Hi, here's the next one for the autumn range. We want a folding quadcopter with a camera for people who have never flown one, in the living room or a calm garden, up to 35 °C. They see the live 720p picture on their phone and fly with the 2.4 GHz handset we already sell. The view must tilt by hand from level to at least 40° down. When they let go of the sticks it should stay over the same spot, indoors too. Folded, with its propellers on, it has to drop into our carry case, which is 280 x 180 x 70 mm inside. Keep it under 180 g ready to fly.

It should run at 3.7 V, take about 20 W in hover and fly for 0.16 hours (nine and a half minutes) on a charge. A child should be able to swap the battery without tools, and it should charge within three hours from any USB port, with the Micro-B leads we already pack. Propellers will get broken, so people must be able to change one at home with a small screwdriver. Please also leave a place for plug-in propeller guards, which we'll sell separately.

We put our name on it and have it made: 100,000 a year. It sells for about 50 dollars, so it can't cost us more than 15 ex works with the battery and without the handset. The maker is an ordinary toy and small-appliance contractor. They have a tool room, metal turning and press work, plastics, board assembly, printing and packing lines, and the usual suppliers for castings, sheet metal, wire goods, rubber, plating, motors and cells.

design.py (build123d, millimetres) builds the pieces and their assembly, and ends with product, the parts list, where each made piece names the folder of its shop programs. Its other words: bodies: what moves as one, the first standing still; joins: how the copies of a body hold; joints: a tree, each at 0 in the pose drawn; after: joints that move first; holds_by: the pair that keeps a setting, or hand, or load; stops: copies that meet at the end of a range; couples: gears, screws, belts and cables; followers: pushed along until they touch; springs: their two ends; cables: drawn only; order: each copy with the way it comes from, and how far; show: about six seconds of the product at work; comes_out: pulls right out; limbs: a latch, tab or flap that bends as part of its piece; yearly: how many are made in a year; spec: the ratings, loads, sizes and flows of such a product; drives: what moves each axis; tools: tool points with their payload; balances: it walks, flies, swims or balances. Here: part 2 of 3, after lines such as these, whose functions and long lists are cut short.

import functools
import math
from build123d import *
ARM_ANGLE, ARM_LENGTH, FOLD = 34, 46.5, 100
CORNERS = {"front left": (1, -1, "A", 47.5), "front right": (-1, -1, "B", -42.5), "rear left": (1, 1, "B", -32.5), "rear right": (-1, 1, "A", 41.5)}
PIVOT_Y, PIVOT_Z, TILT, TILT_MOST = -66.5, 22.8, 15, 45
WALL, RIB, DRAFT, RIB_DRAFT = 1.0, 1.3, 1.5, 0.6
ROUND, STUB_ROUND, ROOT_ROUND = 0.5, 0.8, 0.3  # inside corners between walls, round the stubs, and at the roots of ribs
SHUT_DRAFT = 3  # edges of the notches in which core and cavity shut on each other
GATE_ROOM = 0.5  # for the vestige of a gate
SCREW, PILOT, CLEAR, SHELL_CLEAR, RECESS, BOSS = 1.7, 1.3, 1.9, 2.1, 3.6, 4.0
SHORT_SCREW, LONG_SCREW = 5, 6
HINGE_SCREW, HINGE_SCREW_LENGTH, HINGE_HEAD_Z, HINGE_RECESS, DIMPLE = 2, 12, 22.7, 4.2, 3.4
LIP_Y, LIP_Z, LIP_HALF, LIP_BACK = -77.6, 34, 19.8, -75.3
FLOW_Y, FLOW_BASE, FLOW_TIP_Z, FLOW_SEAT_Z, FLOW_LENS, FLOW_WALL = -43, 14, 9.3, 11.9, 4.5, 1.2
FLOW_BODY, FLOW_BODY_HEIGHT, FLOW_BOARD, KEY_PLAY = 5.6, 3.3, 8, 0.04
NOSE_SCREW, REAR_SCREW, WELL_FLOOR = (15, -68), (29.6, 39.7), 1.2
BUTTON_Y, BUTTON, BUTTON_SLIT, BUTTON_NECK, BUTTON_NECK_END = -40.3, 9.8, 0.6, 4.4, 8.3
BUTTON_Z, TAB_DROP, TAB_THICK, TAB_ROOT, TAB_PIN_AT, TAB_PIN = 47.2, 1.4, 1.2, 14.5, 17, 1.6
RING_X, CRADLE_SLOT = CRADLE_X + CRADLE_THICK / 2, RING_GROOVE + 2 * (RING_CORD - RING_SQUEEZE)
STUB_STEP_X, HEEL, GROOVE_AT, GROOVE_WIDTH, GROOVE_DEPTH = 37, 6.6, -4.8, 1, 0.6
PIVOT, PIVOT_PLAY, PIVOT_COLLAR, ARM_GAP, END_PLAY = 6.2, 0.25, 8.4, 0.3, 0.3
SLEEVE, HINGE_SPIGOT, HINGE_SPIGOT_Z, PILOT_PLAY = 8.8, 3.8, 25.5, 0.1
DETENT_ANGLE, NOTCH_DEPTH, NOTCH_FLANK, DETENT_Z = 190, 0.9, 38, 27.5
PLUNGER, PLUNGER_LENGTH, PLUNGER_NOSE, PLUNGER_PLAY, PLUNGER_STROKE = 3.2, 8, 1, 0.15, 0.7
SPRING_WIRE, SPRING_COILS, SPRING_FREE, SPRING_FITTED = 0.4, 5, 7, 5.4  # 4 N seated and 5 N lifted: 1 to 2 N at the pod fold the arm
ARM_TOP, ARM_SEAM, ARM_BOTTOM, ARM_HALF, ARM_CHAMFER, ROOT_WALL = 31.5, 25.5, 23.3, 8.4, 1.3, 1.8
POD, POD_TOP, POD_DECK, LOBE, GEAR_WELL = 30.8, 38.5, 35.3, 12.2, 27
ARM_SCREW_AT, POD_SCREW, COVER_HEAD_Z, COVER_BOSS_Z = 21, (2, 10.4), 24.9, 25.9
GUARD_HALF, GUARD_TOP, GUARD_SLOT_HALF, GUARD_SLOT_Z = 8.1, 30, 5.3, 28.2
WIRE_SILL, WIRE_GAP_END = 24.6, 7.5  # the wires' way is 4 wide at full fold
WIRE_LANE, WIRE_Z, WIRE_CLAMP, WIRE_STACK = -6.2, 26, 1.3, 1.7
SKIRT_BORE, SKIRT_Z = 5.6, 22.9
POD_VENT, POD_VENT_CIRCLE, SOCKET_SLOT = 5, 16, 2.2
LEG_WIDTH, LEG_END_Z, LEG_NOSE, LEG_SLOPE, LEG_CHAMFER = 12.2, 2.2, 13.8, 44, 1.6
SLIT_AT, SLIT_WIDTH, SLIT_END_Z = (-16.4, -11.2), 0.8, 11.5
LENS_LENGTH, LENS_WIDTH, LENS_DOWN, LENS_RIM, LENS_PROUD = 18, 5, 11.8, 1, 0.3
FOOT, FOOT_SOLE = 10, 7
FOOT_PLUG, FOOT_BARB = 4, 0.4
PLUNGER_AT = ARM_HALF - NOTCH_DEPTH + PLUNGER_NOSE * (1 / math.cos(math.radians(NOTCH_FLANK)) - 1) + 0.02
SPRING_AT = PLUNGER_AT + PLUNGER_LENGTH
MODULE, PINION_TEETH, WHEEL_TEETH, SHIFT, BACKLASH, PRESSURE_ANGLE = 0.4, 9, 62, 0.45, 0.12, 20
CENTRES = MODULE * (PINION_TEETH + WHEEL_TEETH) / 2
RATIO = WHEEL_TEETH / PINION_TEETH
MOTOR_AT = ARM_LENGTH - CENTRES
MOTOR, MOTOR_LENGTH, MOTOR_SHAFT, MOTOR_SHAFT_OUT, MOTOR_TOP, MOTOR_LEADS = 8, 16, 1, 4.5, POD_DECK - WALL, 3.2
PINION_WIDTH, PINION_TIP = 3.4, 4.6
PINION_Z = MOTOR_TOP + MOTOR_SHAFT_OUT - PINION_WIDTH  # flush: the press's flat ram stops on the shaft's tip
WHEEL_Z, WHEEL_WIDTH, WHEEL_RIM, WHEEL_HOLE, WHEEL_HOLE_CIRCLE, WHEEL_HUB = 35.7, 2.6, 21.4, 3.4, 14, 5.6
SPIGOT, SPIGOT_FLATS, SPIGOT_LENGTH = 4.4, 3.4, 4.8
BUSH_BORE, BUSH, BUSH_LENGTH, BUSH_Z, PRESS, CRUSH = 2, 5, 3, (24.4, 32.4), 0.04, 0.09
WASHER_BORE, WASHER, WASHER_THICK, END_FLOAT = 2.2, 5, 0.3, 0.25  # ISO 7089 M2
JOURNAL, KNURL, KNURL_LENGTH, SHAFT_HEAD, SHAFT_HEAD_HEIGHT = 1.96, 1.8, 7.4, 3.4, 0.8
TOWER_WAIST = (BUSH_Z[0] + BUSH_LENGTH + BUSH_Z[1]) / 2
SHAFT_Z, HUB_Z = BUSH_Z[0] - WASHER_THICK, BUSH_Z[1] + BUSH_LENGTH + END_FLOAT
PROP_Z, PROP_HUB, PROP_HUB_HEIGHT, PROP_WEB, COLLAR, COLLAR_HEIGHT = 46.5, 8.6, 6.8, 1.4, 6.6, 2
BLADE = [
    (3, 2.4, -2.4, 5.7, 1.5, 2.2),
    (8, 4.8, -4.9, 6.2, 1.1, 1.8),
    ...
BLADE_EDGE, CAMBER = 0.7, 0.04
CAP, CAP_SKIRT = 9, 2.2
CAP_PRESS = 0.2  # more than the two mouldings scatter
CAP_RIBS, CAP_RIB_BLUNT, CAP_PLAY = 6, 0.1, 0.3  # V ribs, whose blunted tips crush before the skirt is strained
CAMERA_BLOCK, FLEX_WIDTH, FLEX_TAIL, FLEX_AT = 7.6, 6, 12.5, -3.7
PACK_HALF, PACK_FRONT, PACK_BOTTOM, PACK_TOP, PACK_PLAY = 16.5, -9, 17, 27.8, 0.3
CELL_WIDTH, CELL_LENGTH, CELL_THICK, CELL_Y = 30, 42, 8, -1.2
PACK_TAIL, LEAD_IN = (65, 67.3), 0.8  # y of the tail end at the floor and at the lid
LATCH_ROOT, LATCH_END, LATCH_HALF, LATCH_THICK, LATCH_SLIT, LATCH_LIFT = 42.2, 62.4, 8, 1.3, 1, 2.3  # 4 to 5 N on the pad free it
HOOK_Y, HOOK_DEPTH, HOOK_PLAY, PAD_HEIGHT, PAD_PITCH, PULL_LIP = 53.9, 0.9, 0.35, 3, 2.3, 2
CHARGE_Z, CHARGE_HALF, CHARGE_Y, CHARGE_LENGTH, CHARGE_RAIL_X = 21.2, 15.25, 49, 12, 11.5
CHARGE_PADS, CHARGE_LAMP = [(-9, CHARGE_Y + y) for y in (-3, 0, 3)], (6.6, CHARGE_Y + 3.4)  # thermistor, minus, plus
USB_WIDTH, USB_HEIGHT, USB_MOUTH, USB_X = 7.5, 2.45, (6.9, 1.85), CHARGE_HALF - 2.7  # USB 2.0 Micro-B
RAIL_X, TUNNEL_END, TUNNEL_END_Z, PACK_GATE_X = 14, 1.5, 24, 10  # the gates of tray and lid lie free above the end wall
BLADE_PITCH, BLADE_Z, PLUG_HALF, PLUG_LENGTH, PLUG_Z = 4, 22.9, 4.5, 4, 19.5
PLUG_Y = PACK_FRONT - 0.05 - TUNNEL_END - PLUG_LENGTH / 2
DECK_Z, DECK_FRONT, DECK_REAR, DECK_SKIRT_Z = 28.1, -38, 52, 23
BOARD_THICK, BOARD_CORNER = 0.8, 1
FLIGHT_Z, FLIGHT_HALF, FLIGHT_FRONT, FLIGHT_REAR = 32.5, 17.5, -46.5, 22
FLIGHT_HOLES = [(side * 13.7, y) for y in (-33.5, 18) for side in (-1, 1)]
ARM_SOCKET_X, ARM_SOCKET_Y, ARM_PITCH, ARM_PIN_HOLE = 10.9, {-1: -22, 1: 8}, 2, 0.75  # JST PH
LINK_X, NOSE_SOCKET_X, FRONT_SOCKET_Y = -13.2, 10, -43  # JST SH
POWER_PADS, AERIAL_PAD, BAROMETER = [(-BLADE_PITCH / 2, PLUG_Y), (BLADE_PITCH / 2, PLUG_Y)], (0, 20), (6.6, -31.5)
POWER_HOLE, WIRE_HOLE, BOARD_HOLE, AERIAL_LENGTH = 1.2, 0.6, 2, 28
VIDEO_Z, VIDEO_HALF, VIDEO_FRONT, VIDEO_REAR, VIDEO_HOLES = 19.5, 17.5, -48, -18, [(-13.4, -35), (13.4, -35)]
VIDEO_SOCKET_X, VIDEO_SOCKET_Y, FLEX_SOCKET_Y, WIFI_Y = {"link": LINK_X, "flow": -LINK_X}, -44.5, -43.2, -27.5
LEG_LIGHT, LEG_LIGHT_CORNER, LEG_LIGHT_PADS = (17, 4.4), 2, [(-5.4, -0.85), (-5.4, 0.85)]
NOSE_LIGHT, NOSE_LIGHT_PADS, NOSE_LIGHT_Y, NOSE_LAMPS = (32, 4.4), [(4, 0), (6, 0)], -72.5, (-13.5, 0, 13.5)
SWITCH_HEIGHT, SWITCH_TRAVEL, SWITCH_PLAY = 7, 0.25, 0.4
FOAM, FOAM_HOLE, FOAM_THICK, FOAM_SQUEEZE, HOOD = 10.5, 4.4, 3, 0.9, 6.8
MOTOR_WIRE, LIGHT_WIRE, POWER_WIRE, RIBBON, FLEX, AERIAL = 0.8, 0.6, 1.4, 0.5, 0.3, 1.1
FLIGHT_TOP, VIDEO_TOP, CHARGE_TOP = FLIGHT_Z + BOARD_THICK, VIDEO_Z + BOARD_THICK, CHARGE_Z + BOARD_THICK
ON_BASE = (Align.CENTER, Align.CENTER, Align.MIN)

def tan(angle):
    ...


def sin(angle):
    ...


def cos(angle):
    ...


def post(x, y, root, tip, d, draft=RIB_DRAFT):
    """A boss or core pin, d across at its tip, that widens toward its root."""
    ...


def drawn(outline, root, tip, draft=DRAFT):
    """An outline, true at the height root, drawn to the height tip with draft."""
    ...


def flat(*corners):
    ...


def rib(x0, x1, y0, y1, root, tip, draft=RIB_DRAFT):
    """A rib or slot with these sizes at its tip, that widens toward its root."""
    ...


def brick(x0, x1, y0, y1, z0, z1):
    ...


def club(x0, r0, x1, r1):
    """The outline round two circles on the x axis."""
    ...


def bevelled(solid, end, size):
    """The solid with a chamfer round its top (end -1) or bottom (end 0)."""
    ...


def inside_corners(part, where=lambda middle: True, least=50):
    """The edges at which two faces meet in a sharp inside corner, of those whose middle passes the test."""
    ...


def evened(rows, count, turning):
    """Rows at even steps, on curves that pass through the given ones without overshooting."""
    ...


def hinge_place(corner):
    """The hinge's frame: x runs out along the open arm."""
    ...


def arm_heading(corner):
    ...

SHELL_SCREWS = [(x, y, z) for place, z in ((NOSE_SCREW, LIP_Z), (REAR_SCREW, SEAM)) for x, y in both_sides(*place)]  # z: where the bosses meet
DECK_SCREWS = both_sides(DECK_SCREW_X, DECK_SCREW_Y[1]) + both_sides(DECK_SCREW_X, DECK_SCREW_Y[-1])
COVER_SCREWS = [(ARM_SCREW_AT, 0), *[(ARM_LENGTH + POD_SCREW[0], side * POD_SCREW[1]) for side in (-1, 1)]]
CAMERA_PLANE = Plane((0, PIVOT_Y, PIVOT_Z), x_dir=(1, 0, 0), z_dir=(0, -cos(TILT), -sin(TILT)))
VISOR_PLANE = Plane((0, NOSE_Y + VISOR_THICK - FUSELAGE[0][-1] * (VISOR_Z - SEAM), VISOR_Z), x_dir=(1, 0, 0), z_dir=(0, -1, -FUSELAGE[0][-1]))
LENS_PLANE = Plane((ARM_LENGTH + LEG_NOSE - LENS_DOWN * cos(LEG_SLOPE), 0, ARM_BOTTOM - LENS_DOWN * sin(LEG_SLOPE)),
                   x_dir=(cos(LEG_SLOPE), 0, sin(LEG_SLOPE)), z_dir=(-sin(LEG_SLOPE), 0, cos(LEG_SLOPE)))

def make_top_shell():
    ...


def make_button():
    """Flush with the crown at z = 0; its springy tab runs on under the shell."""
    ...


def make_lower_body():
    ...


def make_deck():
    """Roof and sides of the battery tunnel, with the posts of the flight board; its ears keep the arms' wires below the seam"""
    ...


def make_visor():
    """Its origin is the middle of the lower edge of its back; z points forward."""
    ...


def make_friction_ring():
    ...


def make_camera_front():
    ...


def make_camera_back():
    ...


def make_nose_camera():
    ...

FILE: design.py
def make_flow_camera():
    """Its origin is the face that is glued to the seat."""
    with BuildPart() as camera:
        Box(FLOW_BODY, FLOW_BODY, FLOW_BODY_HEIGHT, align=ON_BASE)
        with BuildSketch(Plane.XY.offset(FLOW_BODY_HEIGHT)) as outline:
            Rectangle(FLOW_BOARD, FLOW_BOARD)
            chamfer(outline.vertices().group_by(Axis.X)[0].sort_by(Axis.Y)[0], 2.3)
        extrude(amount=BOARD_THICK)
        add(post(0, 0, 0, -2.3, FLOW_LENS, 0))
        add(post(0, 0, -2.4, -1.8, 2, 45), mode=Mode.SUBTRACT)
    return camera.part


# ================================================================ Battery
def pack_body(wall=0):
    """The tray's outside or its room: a lead-in under its nose, and a tail end that stands out of the slanted hull to be pinched."""
    top = PACK_TOP - WALL
    with BuildPart() as body:
        with BuildSketch(Plane.XY.offset(top)):
            with Locations((0, PACK_FRONT + wall)):
                RectangleRounded(2 * (PACK_HALF - wall), 90, 1.6 - 0.6 * wall, align=(Align.CENTER, Align.MIN))
        extrude(amount=top - PACK_BOTTOM - wall, dir=(0, 0, -1), taper=RIB_DRAFT)
        split(bisect_by=Plane((0, PACK_TAIL[0], PACK_BOTTOM), z_dir=(0, PACK_BOTTOM - top, PACK_TAIL[1] - PACK_TAIL[0])).offset(wall), keep=Keep.TOP)
        if not wall:
            split(bisect_by=Plane((0, PACK_FRONT + 0.1 + LEAD_IN, PACK_BOTTOM), z_dir=(0, 1, 1)), keep=Keep.TOP)
    return body.part


def socket_notch():
    return rib(-3.9, 3.9, PACK_FRONT - 1, PACK_FRONT + 1.6, PACK_TOP, BLADE_Z - 2.9, SHUT_DRAFT)


def usb_notch():
    """In the pack's flank, which the tunnel covers: it is charged only outside the aircraft."""
    return rib(PACK_HALF - WALL - 0.4, PACK_HALF + 1, CHARGE_Y - USB_WIDTH / 2 - 0.2, CHARGE_Y + USB_WIDTH / 2 + 0.2, PACK_TOP, CHARGE_TOP - 0.2, SHUT_DRAFT)


def make_battery_tray():
    """With the latch: a tongue in the floor, its hook, ridges for the thumb and a lip to pull by"""
    floor, board_end = PACK_BOTTOM + WALL / 2, CHARGE_LENGTH / 2 + 0.1
    with BuildPart() as tray:
        add(pack_body())
        add(pack_body(WALL), mode=Mode.SUBTRACT)
        fillet(inside_corners(tray.part), ROUND)
        add([socket_notch(), usb_notch()], mode=Mode.SUBTRACT)
        # ribs behind the socket, which take the push of the blades
        add([rib(side * 3.1, side * 7, PACK_FRONT + 6.08, PACK_FRONT + 7.2, floor, BLADE_Z + 1) for side in (-1, 1)])
        # rib behind the cell, in which the tongue is rooted
        add(rib(0.6 - PACK_HALF, PACK_HALF - 0.6, LATCH_ROOT - 1.1, LATCH_ROOT - 0.05, floor, CHARGE_Z - 0.2))
        # rails under the charge board, with a stop at each end
        add([rib(x - 0.5, x + 0.5, LATCH_ROOT - 0.5, CHARGE_Y + board_end + 0.5, floor, CHARGE_Z) for x in (-CHARGE_RAIL_X, CHARGE_RAIL_X)])
        fillet(inside_corners(tray.part, lambda p: p.Z < PACK_BOTTOM + WALL + ROUND), ROOT_ROUND)
        for x in (-CHARGE_RAIL_X, CHARGE_RAIL_X):
            add([rib(x - 0.55, x + 0.55, CHARGE_Y + way * board_end, CHARGE_Y + way * (board_end + 1), floor, CHARGE_TOP + 0.4) for way in (-1, 1)])
        add(brick(-LATCH_HALF - 0.5, LATCH_HALF + 0.5, LATCH_ROOT - 0.5, LATCH_END + 0.5, floor, PACK_BOTTOM + LATCH_THICK))
        fillet(inside_corners(tray.part, lambda p: abs(p.Z - PACK_BOTTOM - LATCH_THICK) < 0.01 and abs(p.X) < 1), ROOT_ROUND)
        with BuildSketch(Plane.XY.offset(PACK_BOTTOM)):
            with Locations((0, LATCH_ROOT)):
                Rectangle(2 * (LATCH_HALF + LATCH_SLIT), LATCH_END + LATCH_SLIT - LATCH_ROOT, align=(Align.CENTER, Align.MIN))
                Rectangle(2 * LATCH_HALF, LATCH_END - LATCH_ROOT, align=(Align.CENTER, Align.MIN), mode=Mode.SUBTRACT)
        extrude(amount=LATCH_THICK + ROUND, mode=Mode.SUBTRACT)
        with BuildSketch(Plane.YZ):
            Polygon((HOOK_Y - 3, PACK_BOTTOM), (HOOK_Y - 0.6, PACK_BOTTOM - HOOK_DEPTH), (HOOK_Y, PACK_BOTTOM - HOOK_DEPTH), (HOOK_Y, PACK_BOTTOM), align=None)
        extrude(amount=LATCH_HALF - 1, both=True)
        add([rib(-5, 5, y - 0.9, y, PACK_BOTTOM, PACK_BOTTOM - PAD_HEIGHT, 2) for y in (LATCH_END - 0.2 - k * PAD_PITCH for k in range(3))])
        add(rib(1 - LATCH_HALF, LATCH_HALF - 1, LATCH_END + LATCH_SLIT + 0.2, PACK_TAIL[0] - 0.2, PACK_BOTTOM, PACK_BOTTOM - PULL_LIP, 2))
    return tray.part


def make_battery_lid():
    """Welded on the tray, and located in it by a lip"""
    seam, tail = PACK_TOP - WALL, PACK_TAIL[1]
    with BuildPart() as lid:
        with BuildSketch(Plane.XY.offset(seam)) as outline:
            with Locations((0, PACK_FRONT)):
                Rectangle(2 * PACK_HALF, tail - PACK_FRONT, align=(Align.CENTER, Align.MIN))
            fillet(outline.vertices().group_by(Axis.Y)[0], 1.6)
        extrude(amount=WALL, taper=DRAFT)
        split(bisect_by=Plane((0, PACK_FRONT + LEAD_IN, PACK_TOP), z_dir=(0, 0.9, -1)), keep=Keep.TOP)
        add(rib(PACK_GATE_X - 2, PACK_GATE_X + 2, PACK_FRONT + 0.01, PACK_FRONT + 1, seam, seam + 0.7))  # pad for the gate
        inner = PACK_HALF - WALL - 0.1
        for side in (-1, 1):
            add(rib(side * (inner - 0.9), side * inner, PACK_FRONT + 2, tail - 2, seam, seam - 0.8))
        add(rib(-inner + 2, inner - 2, tail - 2.2, tail - 1.3, seam, seam - 0.8))
        add(rib(-4, 4, LATCH_END - 2.4, LATCH_END - 1.3, seam, PACK_BOTTOM + LATCH_THICK + LATCH_LIFT))  # stops the latch before it is overbent
        # tongue over the charge socket, peg over the board's other end, and a hole for the charge lamp
        add(rib(inner - 0.2, PACK_HALF - 0.1, CHARGE_Y - USB_WIDTH / 2 - 0.1, CHARGE_Y + USB_WIDTH / 2 + 0.1, seam, CHARGE_TOP + USB_HEIGHT + 0.1))
        add(post(-CHARGE_RAIL_X, CHARGE_Y + CHARGE_LENGTH / 2 - 1.2, seam, CHARGE_TOP + 0.05, 1.4))
        add(post(*CHARGE_LAMP, seam, PACK_TOP, 1.5, 0), mode=Mode.SUBTRACT)
    return lid.part


def make_cell():
    """Its origin is the middle of the lower edge at the end with the protection board."""
    with BuildPart() as cell:
        add(brick(-CELL_WIDTH / 2, CELL_WIDTH / 2, 4, CELL_LENGTH, 0, CELL_THICK))
        fillet(cell.edges().filter_by(Axis.Y), 2.4)
        add(brick(-CELL_WIDTH / 2 + 1, CELL_WIDTH / 2 - 1, 0, 4, 0.8, CELL_THICK - 0.8))
    return cell.part


def contact_blades(y0, y1):
    return [brick(x - 0.3, x + 0.3, y0, y1, BLADE_Z - 1.4, BLADE_Z + 1.4) for x in (-BLADE_PITCH / 2, BLADE_PITCH / 2)]


def make_battery_socket():
    with BuildPart() as socket:
        add(bevelled(brick(-PLUG_HALF, PLUG_HALF, PACK_FRONT + WALL + 0.1, PACK_FRONT + 6, PACK_BOTTOM + WALL, PACK_TOP - WALL), 0, 0.4))
        add(brick(-3.85, 3.85, PACK_FRONT + 0.1, PACK_FRONT + 2, BLADE_Z - 2.85, PACK_TOP - WALL))
        add(contact_blades(PACK_FRONT, PACK_FRONT + 5.3), mode=Mode.SUBTRACT)
    return socket.part


def make_battery_plug():
    """It hangs under the flight board by its two pins; the pocket of the lower body takes the pack's push."""
    face = PLUG_Y + PLUG_LENGTH / 2
    with BuildPart() as plug:
        add(bevelled(brick(-PLUG_HALF, PLUG_HALF, face - PLUG_LENGTH, face, PLUG_Z, FLIGHT_Z), 0, 0.6))
        add(contact_blades(face, PACK_FRONT + 5))
        add([post(x, y, FLIGHT_Z, FLIGHT_TOP + 1, POWER_HOLE - 0.2, 0) for x, y in POWER_PADS])
    return plug.part


def make_charge_socket():
    """USB 2.0 Micro-B; the mouth faces +x."""
    with BuildPart() as socket:
        add(brick(-1.7, 3.4, -USB_WIDTH / 2, USB_WIDTH / 2, 0, USB_HEIGHT))
        with BuildSketch(Plane.YZ.offset(3.4)) as mouth:
            with Locations((0, USB_HEIGHT / 2)):
                Rectangle(*USB_MOUTH)
            chamfer(mouth.vertices().group_by(Axis.Y)[0], 0.75)
        extrude(amount=-3.5, mode=Mode.SUBTRACT)
        add(brick(-0.2, 2.7, -2.5, 2.5, 1.25, 1.85))  # tongue with the contacts
    return socket.part


# ================================================================ Arm (the origin is on the hinge axis, x runs to the rotor)
def arm_bar(face, wall=0):
    """The arm's beam from its seam to its upper or lower face, or the channel inside it."""
    way = 1 if face > ARM_SEAM else -1
    outline = club(0, ARM_HALF - wall * ROOT_WALL, ARM_LENGTH - 4, ARM_HALF - wall)
    edge = ARM_CHAMFER if way > 0 else 0.7
    return bevelled(drawn(outline, ARM_SEAM, face - way * wall, 1), -(way > 0), edge - 0.5 * wall)


def pod_drum(top, wall=0):
    return Solid.make_cone(POD / 2 - wall, POD / 2 - wall - abs(top - ARM_SEAM) * tan(1.2), abs(top - ARM_SEAM), Plane((ARM_LENGTH, 0, ARM_SEAM), z_dir=(0, 0, top - ARM_SEAM)))


def wire_gap(root, tip):
    """The opening in the arm's root through which the wires pass over the whole fold; it leaves the side wall a round end."""
    middle, back = ARM_HALF - ROOT_WALL / 2 + 0.1, WIRE_GAP_END + 1.3
    with BuildSketch() as gap:
        with BuildLine():
            Polyline((back, middle + 1.2), (back, 12), (-12, 12), (-12, -3), (back, -3), (back, middle - 1.2))
            ThreePointArc((back, middle - 1.2), (WIRE_GAP_END, middle), (back, middle + 1.2))
        make_face()
    return drawn(gap.face(), root, tip, SHUT_DRAFT)


def guard_notch():
    return rib(ARM_LENGTH + 11, ARM_LENGTH + 18, -GUARD_HALF, GUARD_HALF, ARM_SEAM - 1, GUARD_TOP, SHUT_DRAFT)


def ribbed_bore(x, mouth, floor, d):
    """A drafted bore with six narrow crush ribs, which grip a part of diameter d over their whole length"""
    with BuildPart() as bore:
        add(post(x, 0, mouth, floor, d + 0.06))
        with Locations((x, 0)), PolarLocations(0, 6):
            add(brick((d - CRUSH) / 2, d, -0.3, 0.3, mouth, floor), mode=Mode.SUBTRACT)
    return bore.part


@functools.cache
def make_arm_a():
    ceiling, under_deck, low = ARM_TOP - WALL, POD_DECK - WALL, BUSH_Z[0] + 0.1
    with BuildPart() as arm:
        add(arm_bar(ARM_TOP))
        add(drawn(flat((-HEEL + 0.03, -ARM_HALF + 0.02), (0, -ARM_HALF + 0.02), (0, -3.5), (-HEEL + 0.03, -3.5)), ARM_SEAM, ARM_TOP - ARM_CHAMFER - 0.1, 1))  # heel: the stop when open
        add(bevelled(pod_drum(POD_TOP), -1, 0.3))
        add(bevelled(post(MOTOR_AT, 0, ceiling, POD_TOP, LOBE - 0.3, 1.2), -1, 0.3))
        fillet(inside_corners(arm.part, lambda p: p.X > ARM_SCREW_AT, 30), ROUND)  # where the beam runs into the pod
        add([arm_bar(ARM_TOP, WALL), pod_drum(under_deck, WALL)], mode=Mode.SUBTRACT)
        add([wire_gap(ARM_SEAM - 1, DETENT_Z), guard_notch()], mode=Mode.SUBTRACT)
        # hinge sleeve, which holds the whole bore and pilots the leg; motor socket; bearing tower, whose skirt keeps the wires from the turning washer; screw bosses
        add(bevelled(post(0, 0, ceiling + 0.3, ARM_BOTTOM, SLEEVE), 0, 0.25))
        add(post(MOTOR_AT, 0, under_deck + 0.3, low - 0.1, MOTOR + 2 * WALL + 0.1))
        add(bevelled(post(ARM_LENGTH, 0, under_deck + 0.3, SKIRT_Z, SKIRT_BORE + 2 * WALL), 0, 0.3))
        add([bevelled(post(x, y, (under_deck if y else ceiling) + 0.3, COVER_BOSS_Z, BOSS - 0.3), 0, 0.25) for x, y in COVER_SCREWS])
        # webs that brace the tower against the pod's wall and the motor socket
        heading = math.degrees(math.atan2(POD_SCREW[1], POD_SCREW[0]))
        for angle, reach, edge in ((heading, POD / 2 - 0.7, 28), (-heading, POD / 2 - 0.7, 28), (180, CENTRES - MOTOR / 2 - 0.4, 28), (0, POD / 2 - 0.7, GUARD_TOP + 0.2)):
            add(Pos(ARM_LENGTH, 0) * Rot(Z=angle) * rib(BUSH / 2 + 0.4, reach, -WALL / 2, WALL / 2, under_deck + 0.3, edge))
        # ribs across the beam, clear of the wires under them
        add([rib(x - WALL / 2, x + WALL / 2, 0.9 - ARM_HALF, ARM_HALF - 0.9, ceiling + 0.1, DETENT_Z) for x in (0, WIRE_GAP_END + 1.5, ARM_SCREW_AT, MOTOR_AT - 3.2)])
        fillet(inside_corners(arm.part, lambda p: abs(p.Z - ceiling) < 0.01 or abs(p.Z - under_deck) < 0.01), ROUND)
        # the propeller's wash passes the wheel, these vents and the socket's slots, and leaves by the leg's slits
        with Locations((ARM_LENGTH, 0)), PolarLocations(POD_VENT_CIRCLE / 2, 4, start_angle=45):
            add(post(0, 0, under_deck - ROUND, POD_TOP, POD_VENT, 0), mode=Mode.SUBTRACT)
        add([Pos(MOTOR_AT, 0) * Rot(Z=angle) * rib(MOTOR / 2 - 1, MOTOR / 2 + 1.6, -SOCKET_SLOT / 2, SOCKET_SLOT / 2, ARM_BOTTOM, under_deck - 1.5) for angle in (-32, 32)], mode=Mode.SUBTRACT)
        # fork that grips the wires, so that folding does not pull on their solder joints
        for y0, y1 in ((0.85 - ARM_HALF, WIRE_LANE - WIRE_CLAMP / 2), (WIRE_LANE + WIRE_CLAMP / 2, WIRE_LANE + 3)):
            add(rib(ARM_SCREW_AT - 0.55, ARM_SCREW_AT + 0.55, y0, y1, ceiling + 0.1, ARM_SEAM))
        # open wells of wheel and pinion
        add([post(ARM_LENGTH, 0, POD_TOP + 1, POD_DECK, GEAR_WELL, 1), post(MOTOR_AT, 0, POD_TOP + 1, POD_DECK, LOBE - 2.6, 1)], mode=Mode.SUBTRACT)
        fillet(inside_corners(arm.part, lambda p: abs(p.Z - POD_DECK) < 0.01), ROUND)
        # bores, each with a lead-in
        add([post(0, 0, ARM_BOTTOM, ARM_TOP - WALL / 2, PIVOT + PIVOT_PLAY), post(0, 0, ceiling, ARM_TOP, PIVOT + PIVOT_PLAY, 0),
             post(0, 0, ARM_TOP + 0.1, ARM_TOP - 0.4, PIVOT, 45), post(0, 0, ARM_BOTTOM - 0.1, ARM_BOTTOM + 0.45, PIVOT, 45)], mode=Mode.SUBTRACT)
        add([ribbed_bore(MOTOR_AT, ARM_BOTTOM, MOTOR_TOP, MOTOR), post(MOTOR_AT, 0, low - 0.2, low + 0.6, MOTOR - 0.2, 20),
             post(MOTOR_AT, 0, MOTOR_TOP, POD_DECK, PINION_TIP + 0.9, 0)], mode=Mode.SUBTRACT)
        add(post(ARM_LENGTH, 0, SKIRT_Z, low, SKIRT_BORE), mode=Mode.SUBTRACT)
        add([ribbed_bore(ARM_LENGTH, low, BUSH_Z[0] + BUSH_LENGTH, BUSH), post(ARM_LENGTH, 0, low - 0.1, low + 0.5, BUSH - 0.2, 20),
             ribbed_bore(ARM_LENGTH, POD_DECK, BUSH_Z[1], BUSH), post(ARM_LENGTH, 0, POD_DECK + 0.1, POD_DECK - 0.5, BUSH - 0.2, 20),
             *(post(ARM_LENGTH, 0, end, TOWER_WAIST, BUSH - 1.2, 2) for end in (low, POD_DECK))], mode=Mode.SUBTRACT)
        add([post(x, y, COVER_BOSS_Z, ceiling, PILOT) for x, y in COVER_SCREWS], mode=Mode.SUBTRACT)
        # detent notches for the open and the folded arm
        apex, spread = ARM_HALF - NOTCH_DEPTH, 1.2 / tan(NOTCH_FLANK)
        with Locations(Rot(Z=DETENT_ANGLE), Rot(Z=DETENT_ANGLE - FOLD)):
            add(drawn(flat((apex, 0), (apex + 1.2, -spread), (apex + 1.2, spread)), ARM_TOP + 0.1, DETENT_Z - 0.5, RIB_DRAFT), mode=Mode.SUBTRACT)
    return arm.part


def make_arm_b():
    with BuildPart() as arm:
        add(mirror(make_arm_a(), Plane.XZ, mode=Mode.PRIVATE))
    return arm.part


@functools.cache
def leg_fin(wall=0):
    """The leg: round behind the motor, flat sides, and a slanted front with bevelled edges."""
    with BuildPart() as fin:
        add(drawn(club(MOTOR_AT, LEG_WIDTH / 2 - wall, ARM_LENGTH + 25, LEG_WIDTH / 2 - wall), ARM_BOTTOM + 0.2 + wall, LEG_END_Z + wall))
        split(bisect_by=LENS_PLANE.offset(wall), keep=Keep.TOP)
        front = fin.faces().filter_by(LENS_PLANE)[0]
        chamfer(front.edges().sort_by(SortBy.LENGTH)[-2:], LEG_CHAMFER - 0.55 * wall)
    return fin.part


def lens_window():
    with BuildPart() as window:
        with BuildSketch(LENS_PLANE):
            SlotOverall(LENS_LENGTH, LENS_WIDTH)
        extrude(amount=1.5, both=True)
    return window.part


def lens_rim():
    """The raised border of the lens; its sides lie along the mould's pull."""
    with BuildPart() as rim:
        with BuildSketch(LENS_PLANE.offset(-LENS_PROUD)):
            SlotOverall(LENS_LENGTH + 2 * LENS_RIM + 0.4, LENS_WIDTH + 2 * LENS_RIM)
        extrude(amount=2 * LENS_PROUD / cos(LEG_SLOPE), dir=(0, 0, 1))
    return rim.part

def leg_slits(reach=LEG_WIDTH / 2 - 0.05):
    return [rib(ARM_LENGTH + x - SLIT_WIDTH / 2, ARM_LENGTH + x + SLIT_WIDTH / 2, side * 3, side * reach, ARM_SEAM, SLIT_END_Z) for x in SLIT_AT for side in (-1, 1)]


@functools.cache
def make_leg_a():
    floor = ARM_BOTTOM + WALL
    with BuildPart() as tab:  # fills the pod's notch, and has the slot that a propeller guard plugs into
        add(pod_drum(GUARD_TOP - 0.05))
        add(post(ARM_LENGTH, 0, GUARD_TOP, ARM_SEAM, POD - 2 * WALL - 0.2), mode=Mode.SUBTRACT)
        add(rib(ARM_LENGTH, ARM_LENGTH + 18, -GUARD_HALF + 0.1, GUARD_HALF - 0.1, ARM_SEAM, GUARD_TOP, SHUT_DRAFT), mode=Mode.INTERSECT)
        add(rib(ARM_LENGTH, ARM_LENGTH + 18, -GUARD_SLOT_HALF, GUARD_SLOT_HALF, GUARD_TOP, GUARD_SLOT_Z), mode=Mode.SUBTRACT)
    with BuildPart() as leg:
        add(arm_bar(ARM_BOTTOM))
        add(drawn(flat((-HEEL + 0.1, -ARM_HALF + 0.04), (0, -ARM_HALF + 0.04), (0, -3.5), (-HEEL + 0.1, -3.5)), ARM_SEAM, ARM_BOTTOM + 0.8, 1))
        add(bevelled(pod_drum(ARM_BOTTOM), 0, 0.9))
        add(leg_fin())
        add(lens_rim())
        add(rib(11.5, 15.5, -0.45, 0.45, ARM_BOTTOM, ARM_BOTTOM - 0.25))
        add([arm_bar(ARM_BOTTOM, WALL), bevelled(pod_drum(floor, WALL + 0.1), 0, 0.35), leg_fin(WALL)], mode=Mode.SUBTRACT)
        add(wire_gap(ARM_SEAM + 1, WIRE_SILL), mode=Mode.SUBTRACT)
        add(tab.part)
        with Locations((MOTOR_AT, 0)), PolarLocations(0, 3, start_angle=90, angular_range=270):
            add(rib(MOTOR / 2 - 0.5, LEG_WIDTH / 2 - WALL + 0.1, -0.6, 0.6, LEG_END_Z + WALL / 2, MOTOR_TOP - MOTOR_LENGTH - 0.02))  # ribs under the motor
        add([post(x, y, floor - 0.2, COVER_BOSS_Z, RECESS + 1.8) for x, y in COVER_SCREWS[:-1]])
        add(rib(ARM_SCREW_AT - WALL / 2, ARM_SCREW_AT + WALL / 2, 0.7 - ARM_HALF, WIRE_LANE + 2, floor - 0.2, WIRE_Z - WIRE_STACK / 2))  # keeps the wires in the arm's fork
        # the last boss is a cup for the arm's, and clocks the leg about the hinge sleeve
        add(post(*COVER_SCREWS[-1], floor - 0.2, COVER_BOSS_Z + WALL, RECESS + 2.1))
        add(post(*COVER_SCREWS[-1], COVER_BOSS_Z + WALL, COVER_BOSS_Z, BOSS - 0.3 + PILOT_PLAY), mode=Mode.SUBTRACT)
        add([post(x, y, ARM_BOTTOM - 0.1, COVER_HEAD_Z, RECESS) for x, y in COVER_SCREWS], mode=Mode.SUBTRACT)
        add([post(x, y, ARM_BOTTOM, COVER_BOSS_Z, CLEAR, 0) for x, y in COVER_SCREWS], mode=Mode.SUBTRACT)
        add([post(0, 0, ARM_BOTTOM, floor, SLEEVE + PILOT_PLAY, 0), post(0, 0, floor + 0.1, floor - 0.35, SLEEVE - 0.1, 45)], mode=Mode.SUBTRACT)
        add([post(MOTOR_AT, 0, 0, LEG_END_Z + 2, FOOT_PLUG, 0), lens_window(), *leg_slits()], mode=Mode.SUBTRACT)
    return leg.part


def make_leg_b():
    with BuildPart() as leg:
        add(mirror(make_leg_a(), Plane.XZ, mode=Mode.PRIVATE))
    return leg.part


def make_leg_lens():
    """z = 0 is the leg's slanted face; the flange lies inside the wall, and has a pocket for the light board."""
    back = 2 * WALL + BOARD_THICK
    with BuildPart() as lens:
        with BuildSketch(Plane.XY.offset(-LENS_PROUD)):
            SlotOverall(LENS_LENGTH - 0.1, LENS_WIDTH - 0.1)
        extrude(amount=WALL + LENS_PROUD)
        fillet(lens.faces().sort_by(Axis.Z)[0].edges(), 0.5)
        with BuildSketch(Plane.XY.offset(WALL)):
            SlotOverall(LENS_LENGTH + 1.6, LENS_WIDTH + 1.4)
        extrude(amount=back - WALL)
        with BuildSketch(Plane.XY.offset(back)):
            RectangleRounded(LEG_LIGHT[0] + PILOT_PLAY, LEG_LIGHT[1] + PILOT_PLAY, LEG_LIGHT_CORNER)
        extrude(amount=-BOARD_THICK, mode=Mode.SUBTRACT)
        with BuildSketch(Plane.XY.offset(2 * WALL)):
            SlotOverall(LENS_LENGTH - 2.1, LENS_WIDTH - 2.1)
        extrude(amount=-1.25, mode=Mode.SUBTRACT)
    return lens.part


def make_foot():
    with BuildPart() as foot:
        with BuildSketch(Plane.XZ):
            Polygon((0, 0.9), (1.6, 0.9), (1.8, 0), (FOOT_SOLE / 2, 0), (FOOT / 2, 1.3), (FOOT / 2, LEG_END_Z), (FOOT_PLUG / 2, LEG_END_Z),
                    (FOOT_PLUG / 2, LEG_END_Z + WALL), (FOOT_PLUG / 2 + FOOT_BARB, LEG_END_Z + WALL), (FOOT_PLUG / 2 - 0.4, LEG_END_Z + 2.6), (0, LEG_END_Z + 2.6), align=None)
        revolve(axis=Axis.Z)
    return foot.part


def make_detent_plunger():
    """The tip of its nose is on x = 0 and its top on z = 0"""
    apex, half = PLUNGER_NOSE * (1 - math.sqrt(2)), PLUNGER / 2
    with BuildPart() as plunger:
        with BuildSketch() as outline:
            Polygon((apex, 0), (apex + half, -half), (PLUNGER_LENGTH, -half), (PLUNGER_LENGTH, half), (apex + half, half), align=None)
            fillet(outline.vertices().sort_by(Axis.X)[0], PLUNGER_NOSE)
        extrude(amount=PLUNGER, dir=(0, 0, -1), taper=RIB_DRAFT)
    return plunger.part


def make_detent_spring():
    with BuildPart() as spring:
        Cylinder(PLUNGER / 2, SPRING_FITTED, align=ON_BASE)
        Hole(PLUNGER / 2 - SPRING_WIRE)
    return spring.part


# ================================================================ Drive
def make_motor():
    """The can; its front face is z = 0."""
    with BuildPart() as can:
        add(post(0, 0, 0, -MOTOR_LENGTH, MOTOR, 0))
        fillet(can.edges().group_by(Axis.Z)[-1], 0.4)
        add(post(0, 0, 0, 0.5, 3, 0))
        add(post(0, 0, -MOTOR_LENGTH, -MOTOR_LENGTH + 0.4, MOTOR - 1, 0), mode=Mode.SUBTRACT)
        add(post(0, 0, 0.5, 2 - MOTOR_LENGTH, MOTOR_SHAFT + 0.06, 0), mode=Mode.SUBTRACT)
    return can.part


def make_motor_shaft():
    """With a straight knurl where the pinion sits."""
    with BuildPart() as shaft:
        add(bevelled(post(0, 0, 3 - MOTOR_LENGTH, MOTOR_SHAFT_OUT, MOTOR_SHAFT, 0), -1, 0.1))
        with PolarLocations(0, 8):
            add(brick(0.3, (MOTOR_SHAFT + CRUSH) / 2 - 0.01, -0.05, 0.05, PINION_Z - MOTOR_TOP + 0.5, PINION_Z - MOTOR_TOP + PINION_WIDTH - 0.3))
    return shaft.part


def gear_outline(teeth, shift, tip):
    """Involute teeth, the first on the x axis."""
    pitch = MODULE * teeth / 2
    base, root = pitch * cos(PRESSURE_ANGLE), pitch + MODULE * (shift - 1.35)
    involute = lambda r: math.degrees(math.tan(a := math.acos(min(base / r, 1))) - a)
    half = math.degrees((MODULE * (math.pi / 2 + 2 * shift * tan(PRESSURE_ANGLE)) - BACKLASH / 2) / (2 * pitch)) + involute(pitch)
    radii = [root + (tip - root) * k / 5 for k in range(6)]
    flank = lambda k, side: [(r * cos(a := 360 * k / teeth + side * (half - involute(r))), r * sin(a)) for r in radii]
    edges = []
    for k in range(teeth):
        rise, fall = flank(k, -1), flank(k, 1)[::-1]
        edges += [Edge.make_spline(rise), Edge.make_line(rise[-1], fall[0]), Edge.make_spline(fall), Edge.make_line(fall[-1], flank(k + 1, -1)[0])]
    return Face(Wire(edges))


def make_pinion():
    with BuildPart() as pinion:
        extrude(gear_outline(PINION_TEETH, SHIFT, PINION_TIP / 2), amount=PINION_WIDTH, dir=(0, 0, 1))
        add([post(0, 0, 0, PINION_WIDTH, MOTOR_SHAFT - 0.01, 0), post(0, 0, -0.1, 0.4, MOTOR_SHAFT - 0.1, 25)], mode=Mode.SUBTRACT)
    return pinion.part


def spigot(root, tip, play=0):
    """Round with two flats: it keys the propeller to the wheel."""
    with BuildPart() as key:
        add(post(0, 0, root, tip, SPIGOT + play))
        add(rib(-SPIGOT, SPIGOT, -(SPIGOT_FLATS + play) / 2, (SPIGOT_FLATS + play) / 2, root, tip), mode=Mode.INTERSECT)
    return key.part


@functools.cache
def make_gear_wheel():
    """z = 0 is the underside of the teeth. It is pressed on until the floor of its bore meets the shaft's tip, which leaves the end float."""
    low, seat = HUB_Z - WHEEL_Z, PROP_Z - WHEEL_Z
    web = WHEEL_WIDTH - 0.4
    with BuildPart() as wheel:
        extrude(gear_outline(WHEEL_TEETH, -SHIFT, MODULE * (WHEEL_TEETH / 2 + 1 - SHIFT)), amount=WHEEL_WIDTH, dir=(0, 0, 1))
        add([post(0, 0, -0.1, web - WALL, WHEEL_RIM, 3), post(0, 0, WHEEL_WIDTH + 0.1, web, WHEEL_RIM, 20)], mode=Mode.SUBTRACT)
        with PolarLocations(WHEEL_HOLE_CIRCLE / 2, 6, start_angle=11):
            Hole(WHEEL_HOLE / 2)
        add([post(0, 0, web - 0.5, low, WHEEL_HUB - 1), post(0, 0, web - 0.4, seat, WHEEL_HUB - 0.2)])
        add(bevelled(spigot(seat, seat + SPIGOT_LENGTH).solid(), -1, 0.3))
        add([post(0, 0, low, low + KNURL_LENGTH, KNURL - PRESS, 0), post(0, 0, low - 0.1, low + 0.5, KNURL - 0.1, 20),
             post(0, 0, seat + SPIGOT_LENGTH, seat - 0.8, PILOT, 0)], mode=Mode.SUBTRACT)
    return wheel.part


def shaft_outline(stock=0):
    """Radius and height from the head's underside to the tip; z = 0 is the face that takes the thrust."""
    shoulder = HUB_Z - SHAFT_Z - 0.1
    tip = HUB_Z + KNURL_LENGTH - SHAFT_Z
    return [(0, -SHAFT_HEAD_HEIGHT), (SHAFT_HEAD / 2 - 0.2, -SHAFT_HEAD_HEIGHT), (SHAFT_HEAD / 2, 0.2 - SHAFT_HEAD_HEIGHT), (SHAFT_HEAD / 2, 0),
            (JOURNAL / 2 + stock, 0), (JOURNAL / 2 + stock, shoulder - 0.2), (KNURL / 2, shoulder), (KNURL / 2, tip - 0.4), (KNURL / 2 - 0.15, tip + stock), (0, tip + stock)]


def make_rotor_shaft():
    """Its thin end is knurled for the wheel, and its tip is ground to length"""
    with BuildPart() as shaft:
        with BuildSketch(Plane.XZ):
            Polygon(*shaft_outline(), align=None)
        revolve(axis=Axis.Z)
    return shaft.part


def make_bush():
    with BuildPart() as bush:
        Cylinder(BUSH / 2, BUSH_LENGTH, align=ON_BASE)
        Hole(BUSH_BORE / 2)
    return bush.part


def make_thrust_washer():
    with BuildPart() as washer:
        Cylinder(WASHER / 2, WASHER_THICK, align=ON_BASE)
        Hole(WASHER_BORE / 2)
    return washer.part


def blade_lines():
    """For each station of a clockwise blade along +x: the control points of its camber line, and half its depth at each."""
    lines = []
    for r, lead, trail, high, low, thick in evened(BLADE, 16, (1, 2)):
        chord = math.hypot(lead - trail, high - low)
        depth = thick * chord / (lead - trail)
        swell = (BLADE_EDGE, BLADE_EDGE + (depth - BLADE_EDGE) * 1.6, BLADE_EDGE + (depth - BLADE_EDGE) * 1.05, BLADE_EDGE)
        points = [Vector(r, -lead + (lead - trail) * k / 3, high + (low - high) * k / 3 + (0 < k < 3) * CAMBER * chord * 4 / 3) for k in range(4)]
        lines.append((points, [Vector(0, 0, s / 2) for s in swell]))
    return lines


@functools.cache
def make_propeller_a():
    """z = 0 is the hub's underside."""
    sections = []
    for points, halves in blade_lines():
        back, face = [p + h for p, h in zip(points, halves)], [p - h for p, h in zip(points, halves)]
        sections.append(Wire([Edge.make_bezier(*back), Edge.make_line(back[-1], face[-1]), Edge.make_bezier(*face[::-1]), Edge.make_line(face[0], back[0])]))
    seat = SPIGOT_LENGTH + 0.1 + PROP_WEB
    with BuildPart() as propeller:
        add([post(0, 0, PROP_HUB_HEIGHT / 2, end, PROP_HUB) for end in (0, PROP_HUB_HEIGHT)])
        with PolarLocations(0, 2):
            add(Solid.make_loft(sections))
        add(bevelled(post(0, 0, PROP_HUB_HEIGHT, PROP_HUB_HEIGHT + COLLAR_HEIGHT, COLLAR, 0), -1, 0.3))
        add([spigot(0, SPIGOT_LENGTH + 0.1, 0.12), post(0, 0, 0, seat, CLEAR, 0), post(0, 0, PROP_HUB_HEIGHT + COLLAR_HEIGHT, seat, COLLAR - 2.4)], mode=Mode.SUBTRACT)
        add(rib(-2, 2, -0.7, 0.7, SPIGOT_LENGTH, SPIGOT_LENGTH + 0.1 + GATE_ROOM), mode=Mode.SUBTRACT)  # clears the wheel's gate, either way round
    return propeller.part


def make_propeller_b():
    with BuildPart() as propeller:
        add(mirror(make_propeller_a(), Plane.XZ, mode=Mode.PRIVATE))
    return propeller.part


def make_cap():
    bore = (COLLAR - CAP_PRESS) / 2
    with BuildSketch() as flutes:  # the ribs between them bite into the propeller's collar
        Circle((COLLAR + CAP_PLAY) / 2)
        with PolarLocations(bore - CAP_RIB_BLUNT + WALL, CAP_RIBS):
            RegularPolygon(WALL, 3, rotation=180, mode=Mode.SUBTRACT)
    with BuildPart() as cap:
        with BuildSketch(Plane.XZ):
            with BuildLine():
                Polyline((bore, CAP_SKIRT), (bore, 0.3), (bore + 0.2, 0), (CAP / 2 + 0.05, 0), (CAP / 2, CAP_SKIRT))
                CenterArc((0, CAP_SKIRT), CAP / 2, 0, 90)
                Line((0, CAP_SKIRT + CAP / 2), (0, CAP_SKIRT + bore))
                CenterArc((0, CAP_SKIRT), bore, 0, 90)
            make_face()
        revolve(axis=Axis.Z)
        extrude(flutes.sketch, amount=CAP_SKIRT - 0.1, mode=Mode.SUBTRACT)
    return cap.part


def make_screw(d, length):
    """Pan-head tapping screw with a cross recess; z = 0 is the face that bears."""
    head, height = 1.88 * d, 0.82 * d
    with BuildPart() as screw:
        with BuildSketch(Plane.XZ):
            Polygon((0, -length), (0.1 * d, -length), (d / 2, 0.8 * d - length), (d / 2, 0), (head / 2, 0), (head / 2, 0.58 * height), (0.34 * head, height), (0, height), align=None)
        revolve(axis=Axis.Z)
        with PolarLocations(0, 2, angular_range=180):
            add(brick(-0.26 * head, 0.26 * head, -0.06 * head, 0.06 * head, 0.45 * height, height), mode=Mode.SUBTRACT)
    return screw.part


# ================================================================ Boards, connectors and switch
def bare_board(half, y0, y1, holes, radius=BOARD_CORNER):
    with BuildPart() as board:
        with BuildSketch():
            with Locations((0, (y0 + y1) / 2)):
                RectangleRounded(2 * half, y1 - y0, radius)
            for d, places in holes:
                with Locations(*places):
                    Circle(d / 2, mode=Mode.SUBTRACT)
        extrude(amount=BOARD_THICK)
    return board.part


def arm_pin(corner, pole):
    """Where pole 0 to 3 (motor plus, motor minus, light plus, light minus) of an arm's socket lies on the flight board."""
    side, end = CORNERS[corner][:2]
    return side * ARM_SOCKET_X, ARM_SOCKET_Y[end] + side * (pole - 1.5) * ARM_PITCH


def make_flight_board():
    pins = [arm_pin(corner, pole) for corner in CORNERS for pole in range(4)]
    return bare_board(FLIGHT_HALF, FLIGHT_FRONT, FLIGHT_REAR, [(BOARD_HOLE, FLIGHT_HOLES), (ARM_PIN_HOLE, pins), (POWER_HOLE, POWER_PADS), (WIRE_HOLE, [AERIAL_PAD])])


def make_video_board():
    return bare_board(VIDEO_HALF, VIDEO_FRONT, VIDEO_REAR, [(BOARD_HOLE, VIDEO_HOLES)])


def make_charge_board():
    return bare_board(CHARGE_HALF, CHARGE_Y - CHARGE_LENGTH / 2, CHARGE_Y + CHARGE_LENGTH / 2, [(WIRE_HOLE, CHARGE_PADS)])


def make_leg_light():
    return bare_board(LEG_LIGHT[0] / 2, -LEG_LIGHT[1] / 2, LEG_LIGHT[1] / 2, [(WIRE_HOLE, LEG_LIGHT_PADS)], LEG_LIGHT_CORNER)


def make_nose_light():
    return bare_board(NOSE_LIGHT[0] / 2, -NOSE_LIGHT[1] / 2, NOSE_LIGHT[1] / 2, [(WIRE_HOLE, NOSE_LIGHT_PADS)])


def make_barometer_foam():
    """An open-cell ring round the sensor, which breathes through it; the sensor's port stays free in the hole"""
    with BuildPart() as foam:
        with BuildSketch():
            Circle(FOAM / 2)
            Circle(FOAM_HOLE / 2, mode=Mode.SUBTRACT)
        extrude(amount=FOAM_THICK)
    return foam.part


def make_aerial():
    """A quarter wave of stiff wire that stands in the flight board and runs aft"""
    with BuildPart() as aerial:
        with BuildLine(Plane.YZ) as way:
            FilletPolyline((0, -BOARD_THICK), (0, 3), (AERIAL_LENGTH, 3), radius=2)
        with BuildSketch(Plane.XY.offset(-BOARD_THICK)):
            Circle(WIRE_HOLE / 2 - 0.02)
        sweep(path=way.line)
    return aerial.part


def arm_contacts(x0, x1):
    return [brick(x0, x1, y - 0.25, y + 0.25, 2.15, 2.65) for y in ((pole - 1.5) * ARM_PITCH for pole in range(4))]


def make_arm_socket():
    """JST S4B-PH-K: the origin is the middle of its pins on the board; the mouth faces +x."""
    with BuildPart() as socket:
        add(brick(-1.35, 6.25, -4.95, 4.95, 0, 4.8))
        add([brick(0.8, 6.25, -4.35, 4.35, 0.6, 4.2), brick(2.5, 6.25, -2.4, 2.4, 4, 4.8)], mode=Mode.SUBTRACT)
        add(arm_contacts(0, 4.2))
        with GridLocations(0, ARM_PITCH, 1, 4):
            add(brick(-0.25, 0.25, -0.25, 0.25, -3, 0))
    return socket.part


def make_arm_plug():
    """JST PHR-4, with its key."""
    with BuildPart() as plug:
        add([brick(0.8, 7.7, -4.35 - PRESS / 2, 4.35 + PRESS / 2, 0.6, 4.2), brick(2.6, 7.7, -2.3, 2.3, 4, 4.8), brick(6.9, 7.7, -4.9, 4.9, 0.6, 4.2)])
        add(arm_contacts(0, 4.5), mode=Mode.SUBTRACT)
    return plug.part


def make_signal_socket(poles):
    """JST SH, side entry; the mouth faces +x."""
    with BuildPart() as socket:
        add(brick(-1.7, 2.6, -poles / 2 - 1, poles / 2 + 1, 0, 2.9))
        add([brick(-0.6, 2.6, -poles / 2 - 0.4, poles / 2 + 0.4, 0.5, 2.4), brick(0, 2.6, -0.5, 0.5, 2, 2.65)], mode=Mode.SUBTRACT)
        with GridLocations(0, 1, 1, poles):
            add(brick(-2.5, -1.7, -0.1, 0.1, 0, 0.3))
    return socket.part


def make_signal_plug(poles):
    with BuildPart() as plug:
        add([brick(-0.6, 4.4, -(poles + PRESS) / 2 - 0.4, (poles + PRESS) / 2 + 0.4, 0.5, 2.4), brick(0.1, 4.4, -0.45, 0.45, 2, 2.6), brick(3.4, 4.4, -poles / 2 - 1, poles / 2 + 1, 0.3, 2.7)])
    return plug.part


def make_flex_socket():
    """Hirose FH12-24S, with its lock shut; the mouth faces +x."""
    with BuildPart() as socket:
        add(brick(-1.2, 4.4, -7.55, 7.55, 0, 2))
        add(brick(1, 4.4, -FLEX_TAIL / 2 - 0.05, FLEX_TAIL / 2 + 0.05, 0.5, 0.55 + FLEX), mode=Mode.SUBTRACT)
        with GridLocations(0, 0.5, 1, 24):
            add(brick(-2, -1.2, -0.1, 0.1, 0, 0.2))
    return socket.part


def make_switch_body():
    with BuildPart() as body:
        Box(6, 6, 3.5, align=ON_BASE)
        add(post(0, 0, 3.5, 2.2, 3.7, 0), mode=Mode.SUBTRACT)
        with GridLocations(7.4, 4.5, 2, 2):
            Box(1.6, 0.7, 0.3, align=ON_BASE)
    return body.part


def make_switch_button():
    with BuildPart() as button:
        add(bevelled(post(0, 0, 2.7, SWITCH_HEIGHT, 3.5, 0), -1, 0.15))
    return button.part


# ================================================================ Places
def rotor_place(corner, z):
    """On the rotor's axis, turned as its blades stand."""
    return hinge_place(corner) * Pos(ARM_LENGTH, 0, z) * Rot(Z=CORNERS[corner][3] - arm_heading(corner))


def motor_place(corner, z):
    """On the motor's axis, turned so that the pinion meshes."""
    return hinge_place(corner) * Pos(MOTOR_AT, 0, z) * Rot(Z=180 / PINION_TEETH + (arm_heading(corner) + 180 - CORNERS[corner][3]) * RATIO)


def hand_of(corner):
    return 1 if CORNERS[corner][2] == "A" else -1


def detent_place(corner):
    """On the hinge axis, at the floor of the trough; x runs along the trough."""
    return hinge_place(corner) * Rot(Z=hand_of(corner) * DETENT_ANGLE) * Pos(0, 0, DETENT_Z)


def socket_place(corner):
    side, end = CORNERS[corner][:2]
    return Pos(side * ARM_SOCKET_X, ARM_SOCKET_Y[end], FLIGHT_TOP) * Rot(Z=90 - 90 * side)


UPWARD, FORWARD = Rot(X=180), Rot(Z=-90)
HANDS = {hand: [corner for corner in CORNERS if CORNERS[corner][2] == hand] for hand in "AB"}
LEG_LIGHT_PLACE = LENS_PLANE.location * Pos(0, 0, 2 * WALL + BOARD_THICK) * UPWARD
NOSE_LIGHT_PLACE = Pos(0, NOSE_LIGHT_Y, LIP_Z + NOSE_LIGHT[1] / 2) * Rot(X=90)
SIGNAL_PLACES = [Pos(LINK_X, FRONT_SOCKET_Y, FLIGHT_TOP) * FORWARD, *[Pos(x, VIDEO_SOCKET_Y, VIDEO_TOP) * FORWARD for x in VIDEO_SOCKET_X.values()]]
NOSE_SOCKET_PLACE = Pos(NOSE_SOCKET_X, FRONT_SOCKET_Y, FLIGHT_TOP) * FORWARD

if __name__ == "__main__":
    arm_a, arm_b, leg_a, leg_b = make_arm_a(), make_arm_b(), make_leg_a(), make_leg_b()
    propeller_a, propeller_b, cap = make_propeller_a(), make_propeller_b(), make_cap()
    lens, leg_light, foot = make_leg_lens(), make_leg_light(), make_foot()
    plunger, spring, ring = make_detent_plunger(), make_detent_spring(), make_friction_ring()
    motor, motor_shaft, pinion, wheel = make_motor(), make_motor_shaft(), make_pinion(), make_gear_wheel()
    shaft, bush, washer = make_rotor_shaft(), make_bush(), make_thrust_washer()
    arm_socket, arm_plug, signal_socket, signal_plug = make_arm_socket(), make_arm_plug(), make_signal_socket(4), make_signal_plug(4)
    short_screw, long_screw, hinge_screw = make_screw(SCREW, SHORT_SCREW), make_screw(SCREW, LONG_SCREW), make_screw(HINGE_SCREW, HINGE_SCREW_LENGTH)
    assembly = Compound(children=[
        Location() * make_lower_body(),  # Lower body-1
        Location() * make_top_shell(),  # Top shell-1
        Pos(0, BUTTON_Y, BUTTON_Z) * make_button(),  # Button-1
        Location() * make_deck(),  # Deck-1
        VISOR_PLANE.location * make_visor(),  # Visor-1
        CAMERA_PLANE.location * make_camera_front(),  # Camera front-1
        CAMERA_PLANE.location * make_camera_back(),  # Camera back-1
        CAMERA_PLANE.location * make_nose_camera(),  # Nose camera-1
        *[Pos(x, PIVOT_Y, PIVOT_Z) * Rot(Y=90) * ring for x in (-RING_X, RING_X)],  # Friction ring
        Pos(0, FLOW_Y, FLOW_SEAT_Z) * make_flow_camera(),  # Flow camera-1
        Location() * make_battery_tray(),  # Battery tray-1
        Location() * make_battery_lid(),  # Battery lid-1
        Pos(0, CELL_Y, PACK_BOTTOM + WALL) * make_cell(),  # Cell-1
        Location() * make_battery_socket(),  # Battery socket-1
        Pos(0, 0, CHARGE_Z) * make_charge_board(),  # Charge board-1
        Pos(USB_X, CHARGE_Y, CHARGE_TOP) * make_charge_socket(),  # Charge socket-1
        Location() * make_battery_plug(),  # Battery plug-1
        Pos(0, 0, FLIGHT_Z) * make_flight_board(),  # Flight board-1
        Pos(0, 0, VIDEO_Z) * make_video_board(),  # Video board-1
        NOSE_LIGHT_PLACE * make_nose_light(),  # Nose light-1
        Pos(*BAROMETER, FLIGHT_TOP) * make_barometer_foam(),  # Barometer foam-1
        Pos(*AERIAL_PAD, FLIGHT_TOP) * make_aerial(),  # Aerial-1
        Pos(0, BUTTON_Y, FLIGHT_TOP) * make_switch_body(),  # Switch body-1
        Pos(0, BUTTON_Y, FLIGHT_TOP) * make_switch_button(),  # Switch button-1
        *[socket_place(corner) * arm_socket for corner in CORNERS],  # Arm socket
        *[socket_place(corner) * arm_plug for corner in CORNERS],  # Arm plug
        *[place * signal_socket for place in SIGNAL_PLACES],  # Signal socket
        *[place * signal_plug for place in SIGNAL_PLACES],  # Signal plug
        Pos(0, FLEX_SOCKET_Y, VIDEO_TOP) * FORWARD * make_flex_socket(),  # Flex socket-1
        NOSE_SOCKET_PLACE * make_signal_socket(2),  # Light socket-1
        NOSE_SOCKET_PLACE * make_signal_plug(2),  # Light plug-1
        *[hinge_place(corner) * arm_a for corner in HANDS["A"]],  # Arm A
        *[hinge_place(corner) * arm_b for corner in HANDS["B"]],  # Arm B
        *[hinge_place(corner) * leg_a for corner in HANDS["A"]],  # Leg A
        *[hinge_place(corner) * leg_b for corner in HANDS["B"]],  # Leg B
        *[detent_place(corner) * Pos(PLUNGER_AT, 0, PLUNGER) * plunger for corner in CORNERS],  # Detent plunger
        *[detent_place(corner) * Pos(SPRING_AT, 0, PLUNGER / 2) * Rot(Y=90) * spring for corner in CORNERS],  # Detent spring
        *[hinge_place(corner) * LENS_PLANE.location * lens for corner in CORNERS],  # Leg lens
        *[hinge_place(corner) * LEG_LIGHT_PLACE * leg_light for corner in CORNERS],  # Leg light
        *[hinge_place(corner) * Pos(MOTOR_AT, 0) * foot for corner in CORNERS],  # Foot
        *[hinge_place(corner) * Pos(MOTOR_AT, 0, MOTOR_TOP) * motor for corner in CORNERS],  # Motor
        *[motor_place(corner, MOTOR_TOP) * motor_shaft for corner in CORNERS],  # Motor shaft
        *[motor_place(corner, PINION_Z) * pinion for corner in CORNERS],  # Pinion
        *[hinge_place(corner) * Pos(ARM_LENGTH, 0, z) * bush for corner in CORNERS for z in BUSH_Z],  # Bush
        *[rotor_place(corner, SHAFT_Z) * washer for corner in CORNERS],  # Thrust washer
        *[rotor_place(corner, SHAFT_Z) * shaft for corner in CORNERS],  # Rotor shaft
        *[rotor_place(corner, WHEEL_Z) * wheel for corner in CORNERS],  # Gear wheel
        *[rotor_place(corner, PROP_Z) * propeller_a for corner in HANDS["A"]],  # Propeller A
        *[rotor_place(corner, PROP_Z) * propeller_b for corner in HANDS["B"]],  # Propeller B
        *[rotor_place(corner, PROP_Z + SPIGOT_LENGTH + 0.1 + PROP_WEB) * long_screw for corner in CORNERS],  # Propeller screw
        *[rotor_place(corner, PROP_Z + PROP_HUB_HEIGHT) * cap for corner in CORNERS],  # Cap
        *[hinge_place(corner) * Pos(x, y, COVER_HEAD_Z) * UPWARD * short_screw for corner in CORNERS for x, y in COVER_SCREWS],  # Leg screw
        *[hinge_place(corner) * Pos(0, 0, HINGE_HEAD_Z) * UPWARD * hinge_screw for corner in CORNERS],  # Hinge screw
        *[Pos(x, y, z - WELL_FLOOR) * UPWARD * long_screw for x, y, z in SHELL_SCREWS],  # Shell screw
        *[Pos(x, y, DECK_Z + WALL) * long_screw for x, y in DECK_SCREWS],  # Deck screw
        *[Pos(x, y, z) * short_screw for holes, z in ((FLIGHT_HOLES, FLIGHT_TOP), (VIDEO_HOLES, VIDEO_TOP)) for x, y in holes],  # Board screw
    ])


# ================================================================ Wiring
def run(body, corners, radius, place=Location()):
    """Points and directions of a cable that follows these corners, with a bend of this radius at each."""
    corners = [(place * Pos(*c)).position for c in corners]
    legs = [(b - a).normalized() for a, b in zip(corners, corners[1:])]
    points = [(corners[0], legs[0])]
    for corner, before, after in zip(corners[1:], legs, legs[1:]):
        setback = radius * tan(before.get_angle(after) / 2)
        points += [(corner - before * setback, before), (corner + after * setback, after)]
    points.append((corners[-1], legs[-1]))
    points = [p for k, p in enumerate(points) if k == 0 or (p[0] - points[k - 1][0]).length > 0.3]
    return [[body, [round(v, 2) for v in point], [round(v, 3) for v in way]] for point, way in points]


def spot(place, *point):
    return tuple((place * Pos(*point)).position)
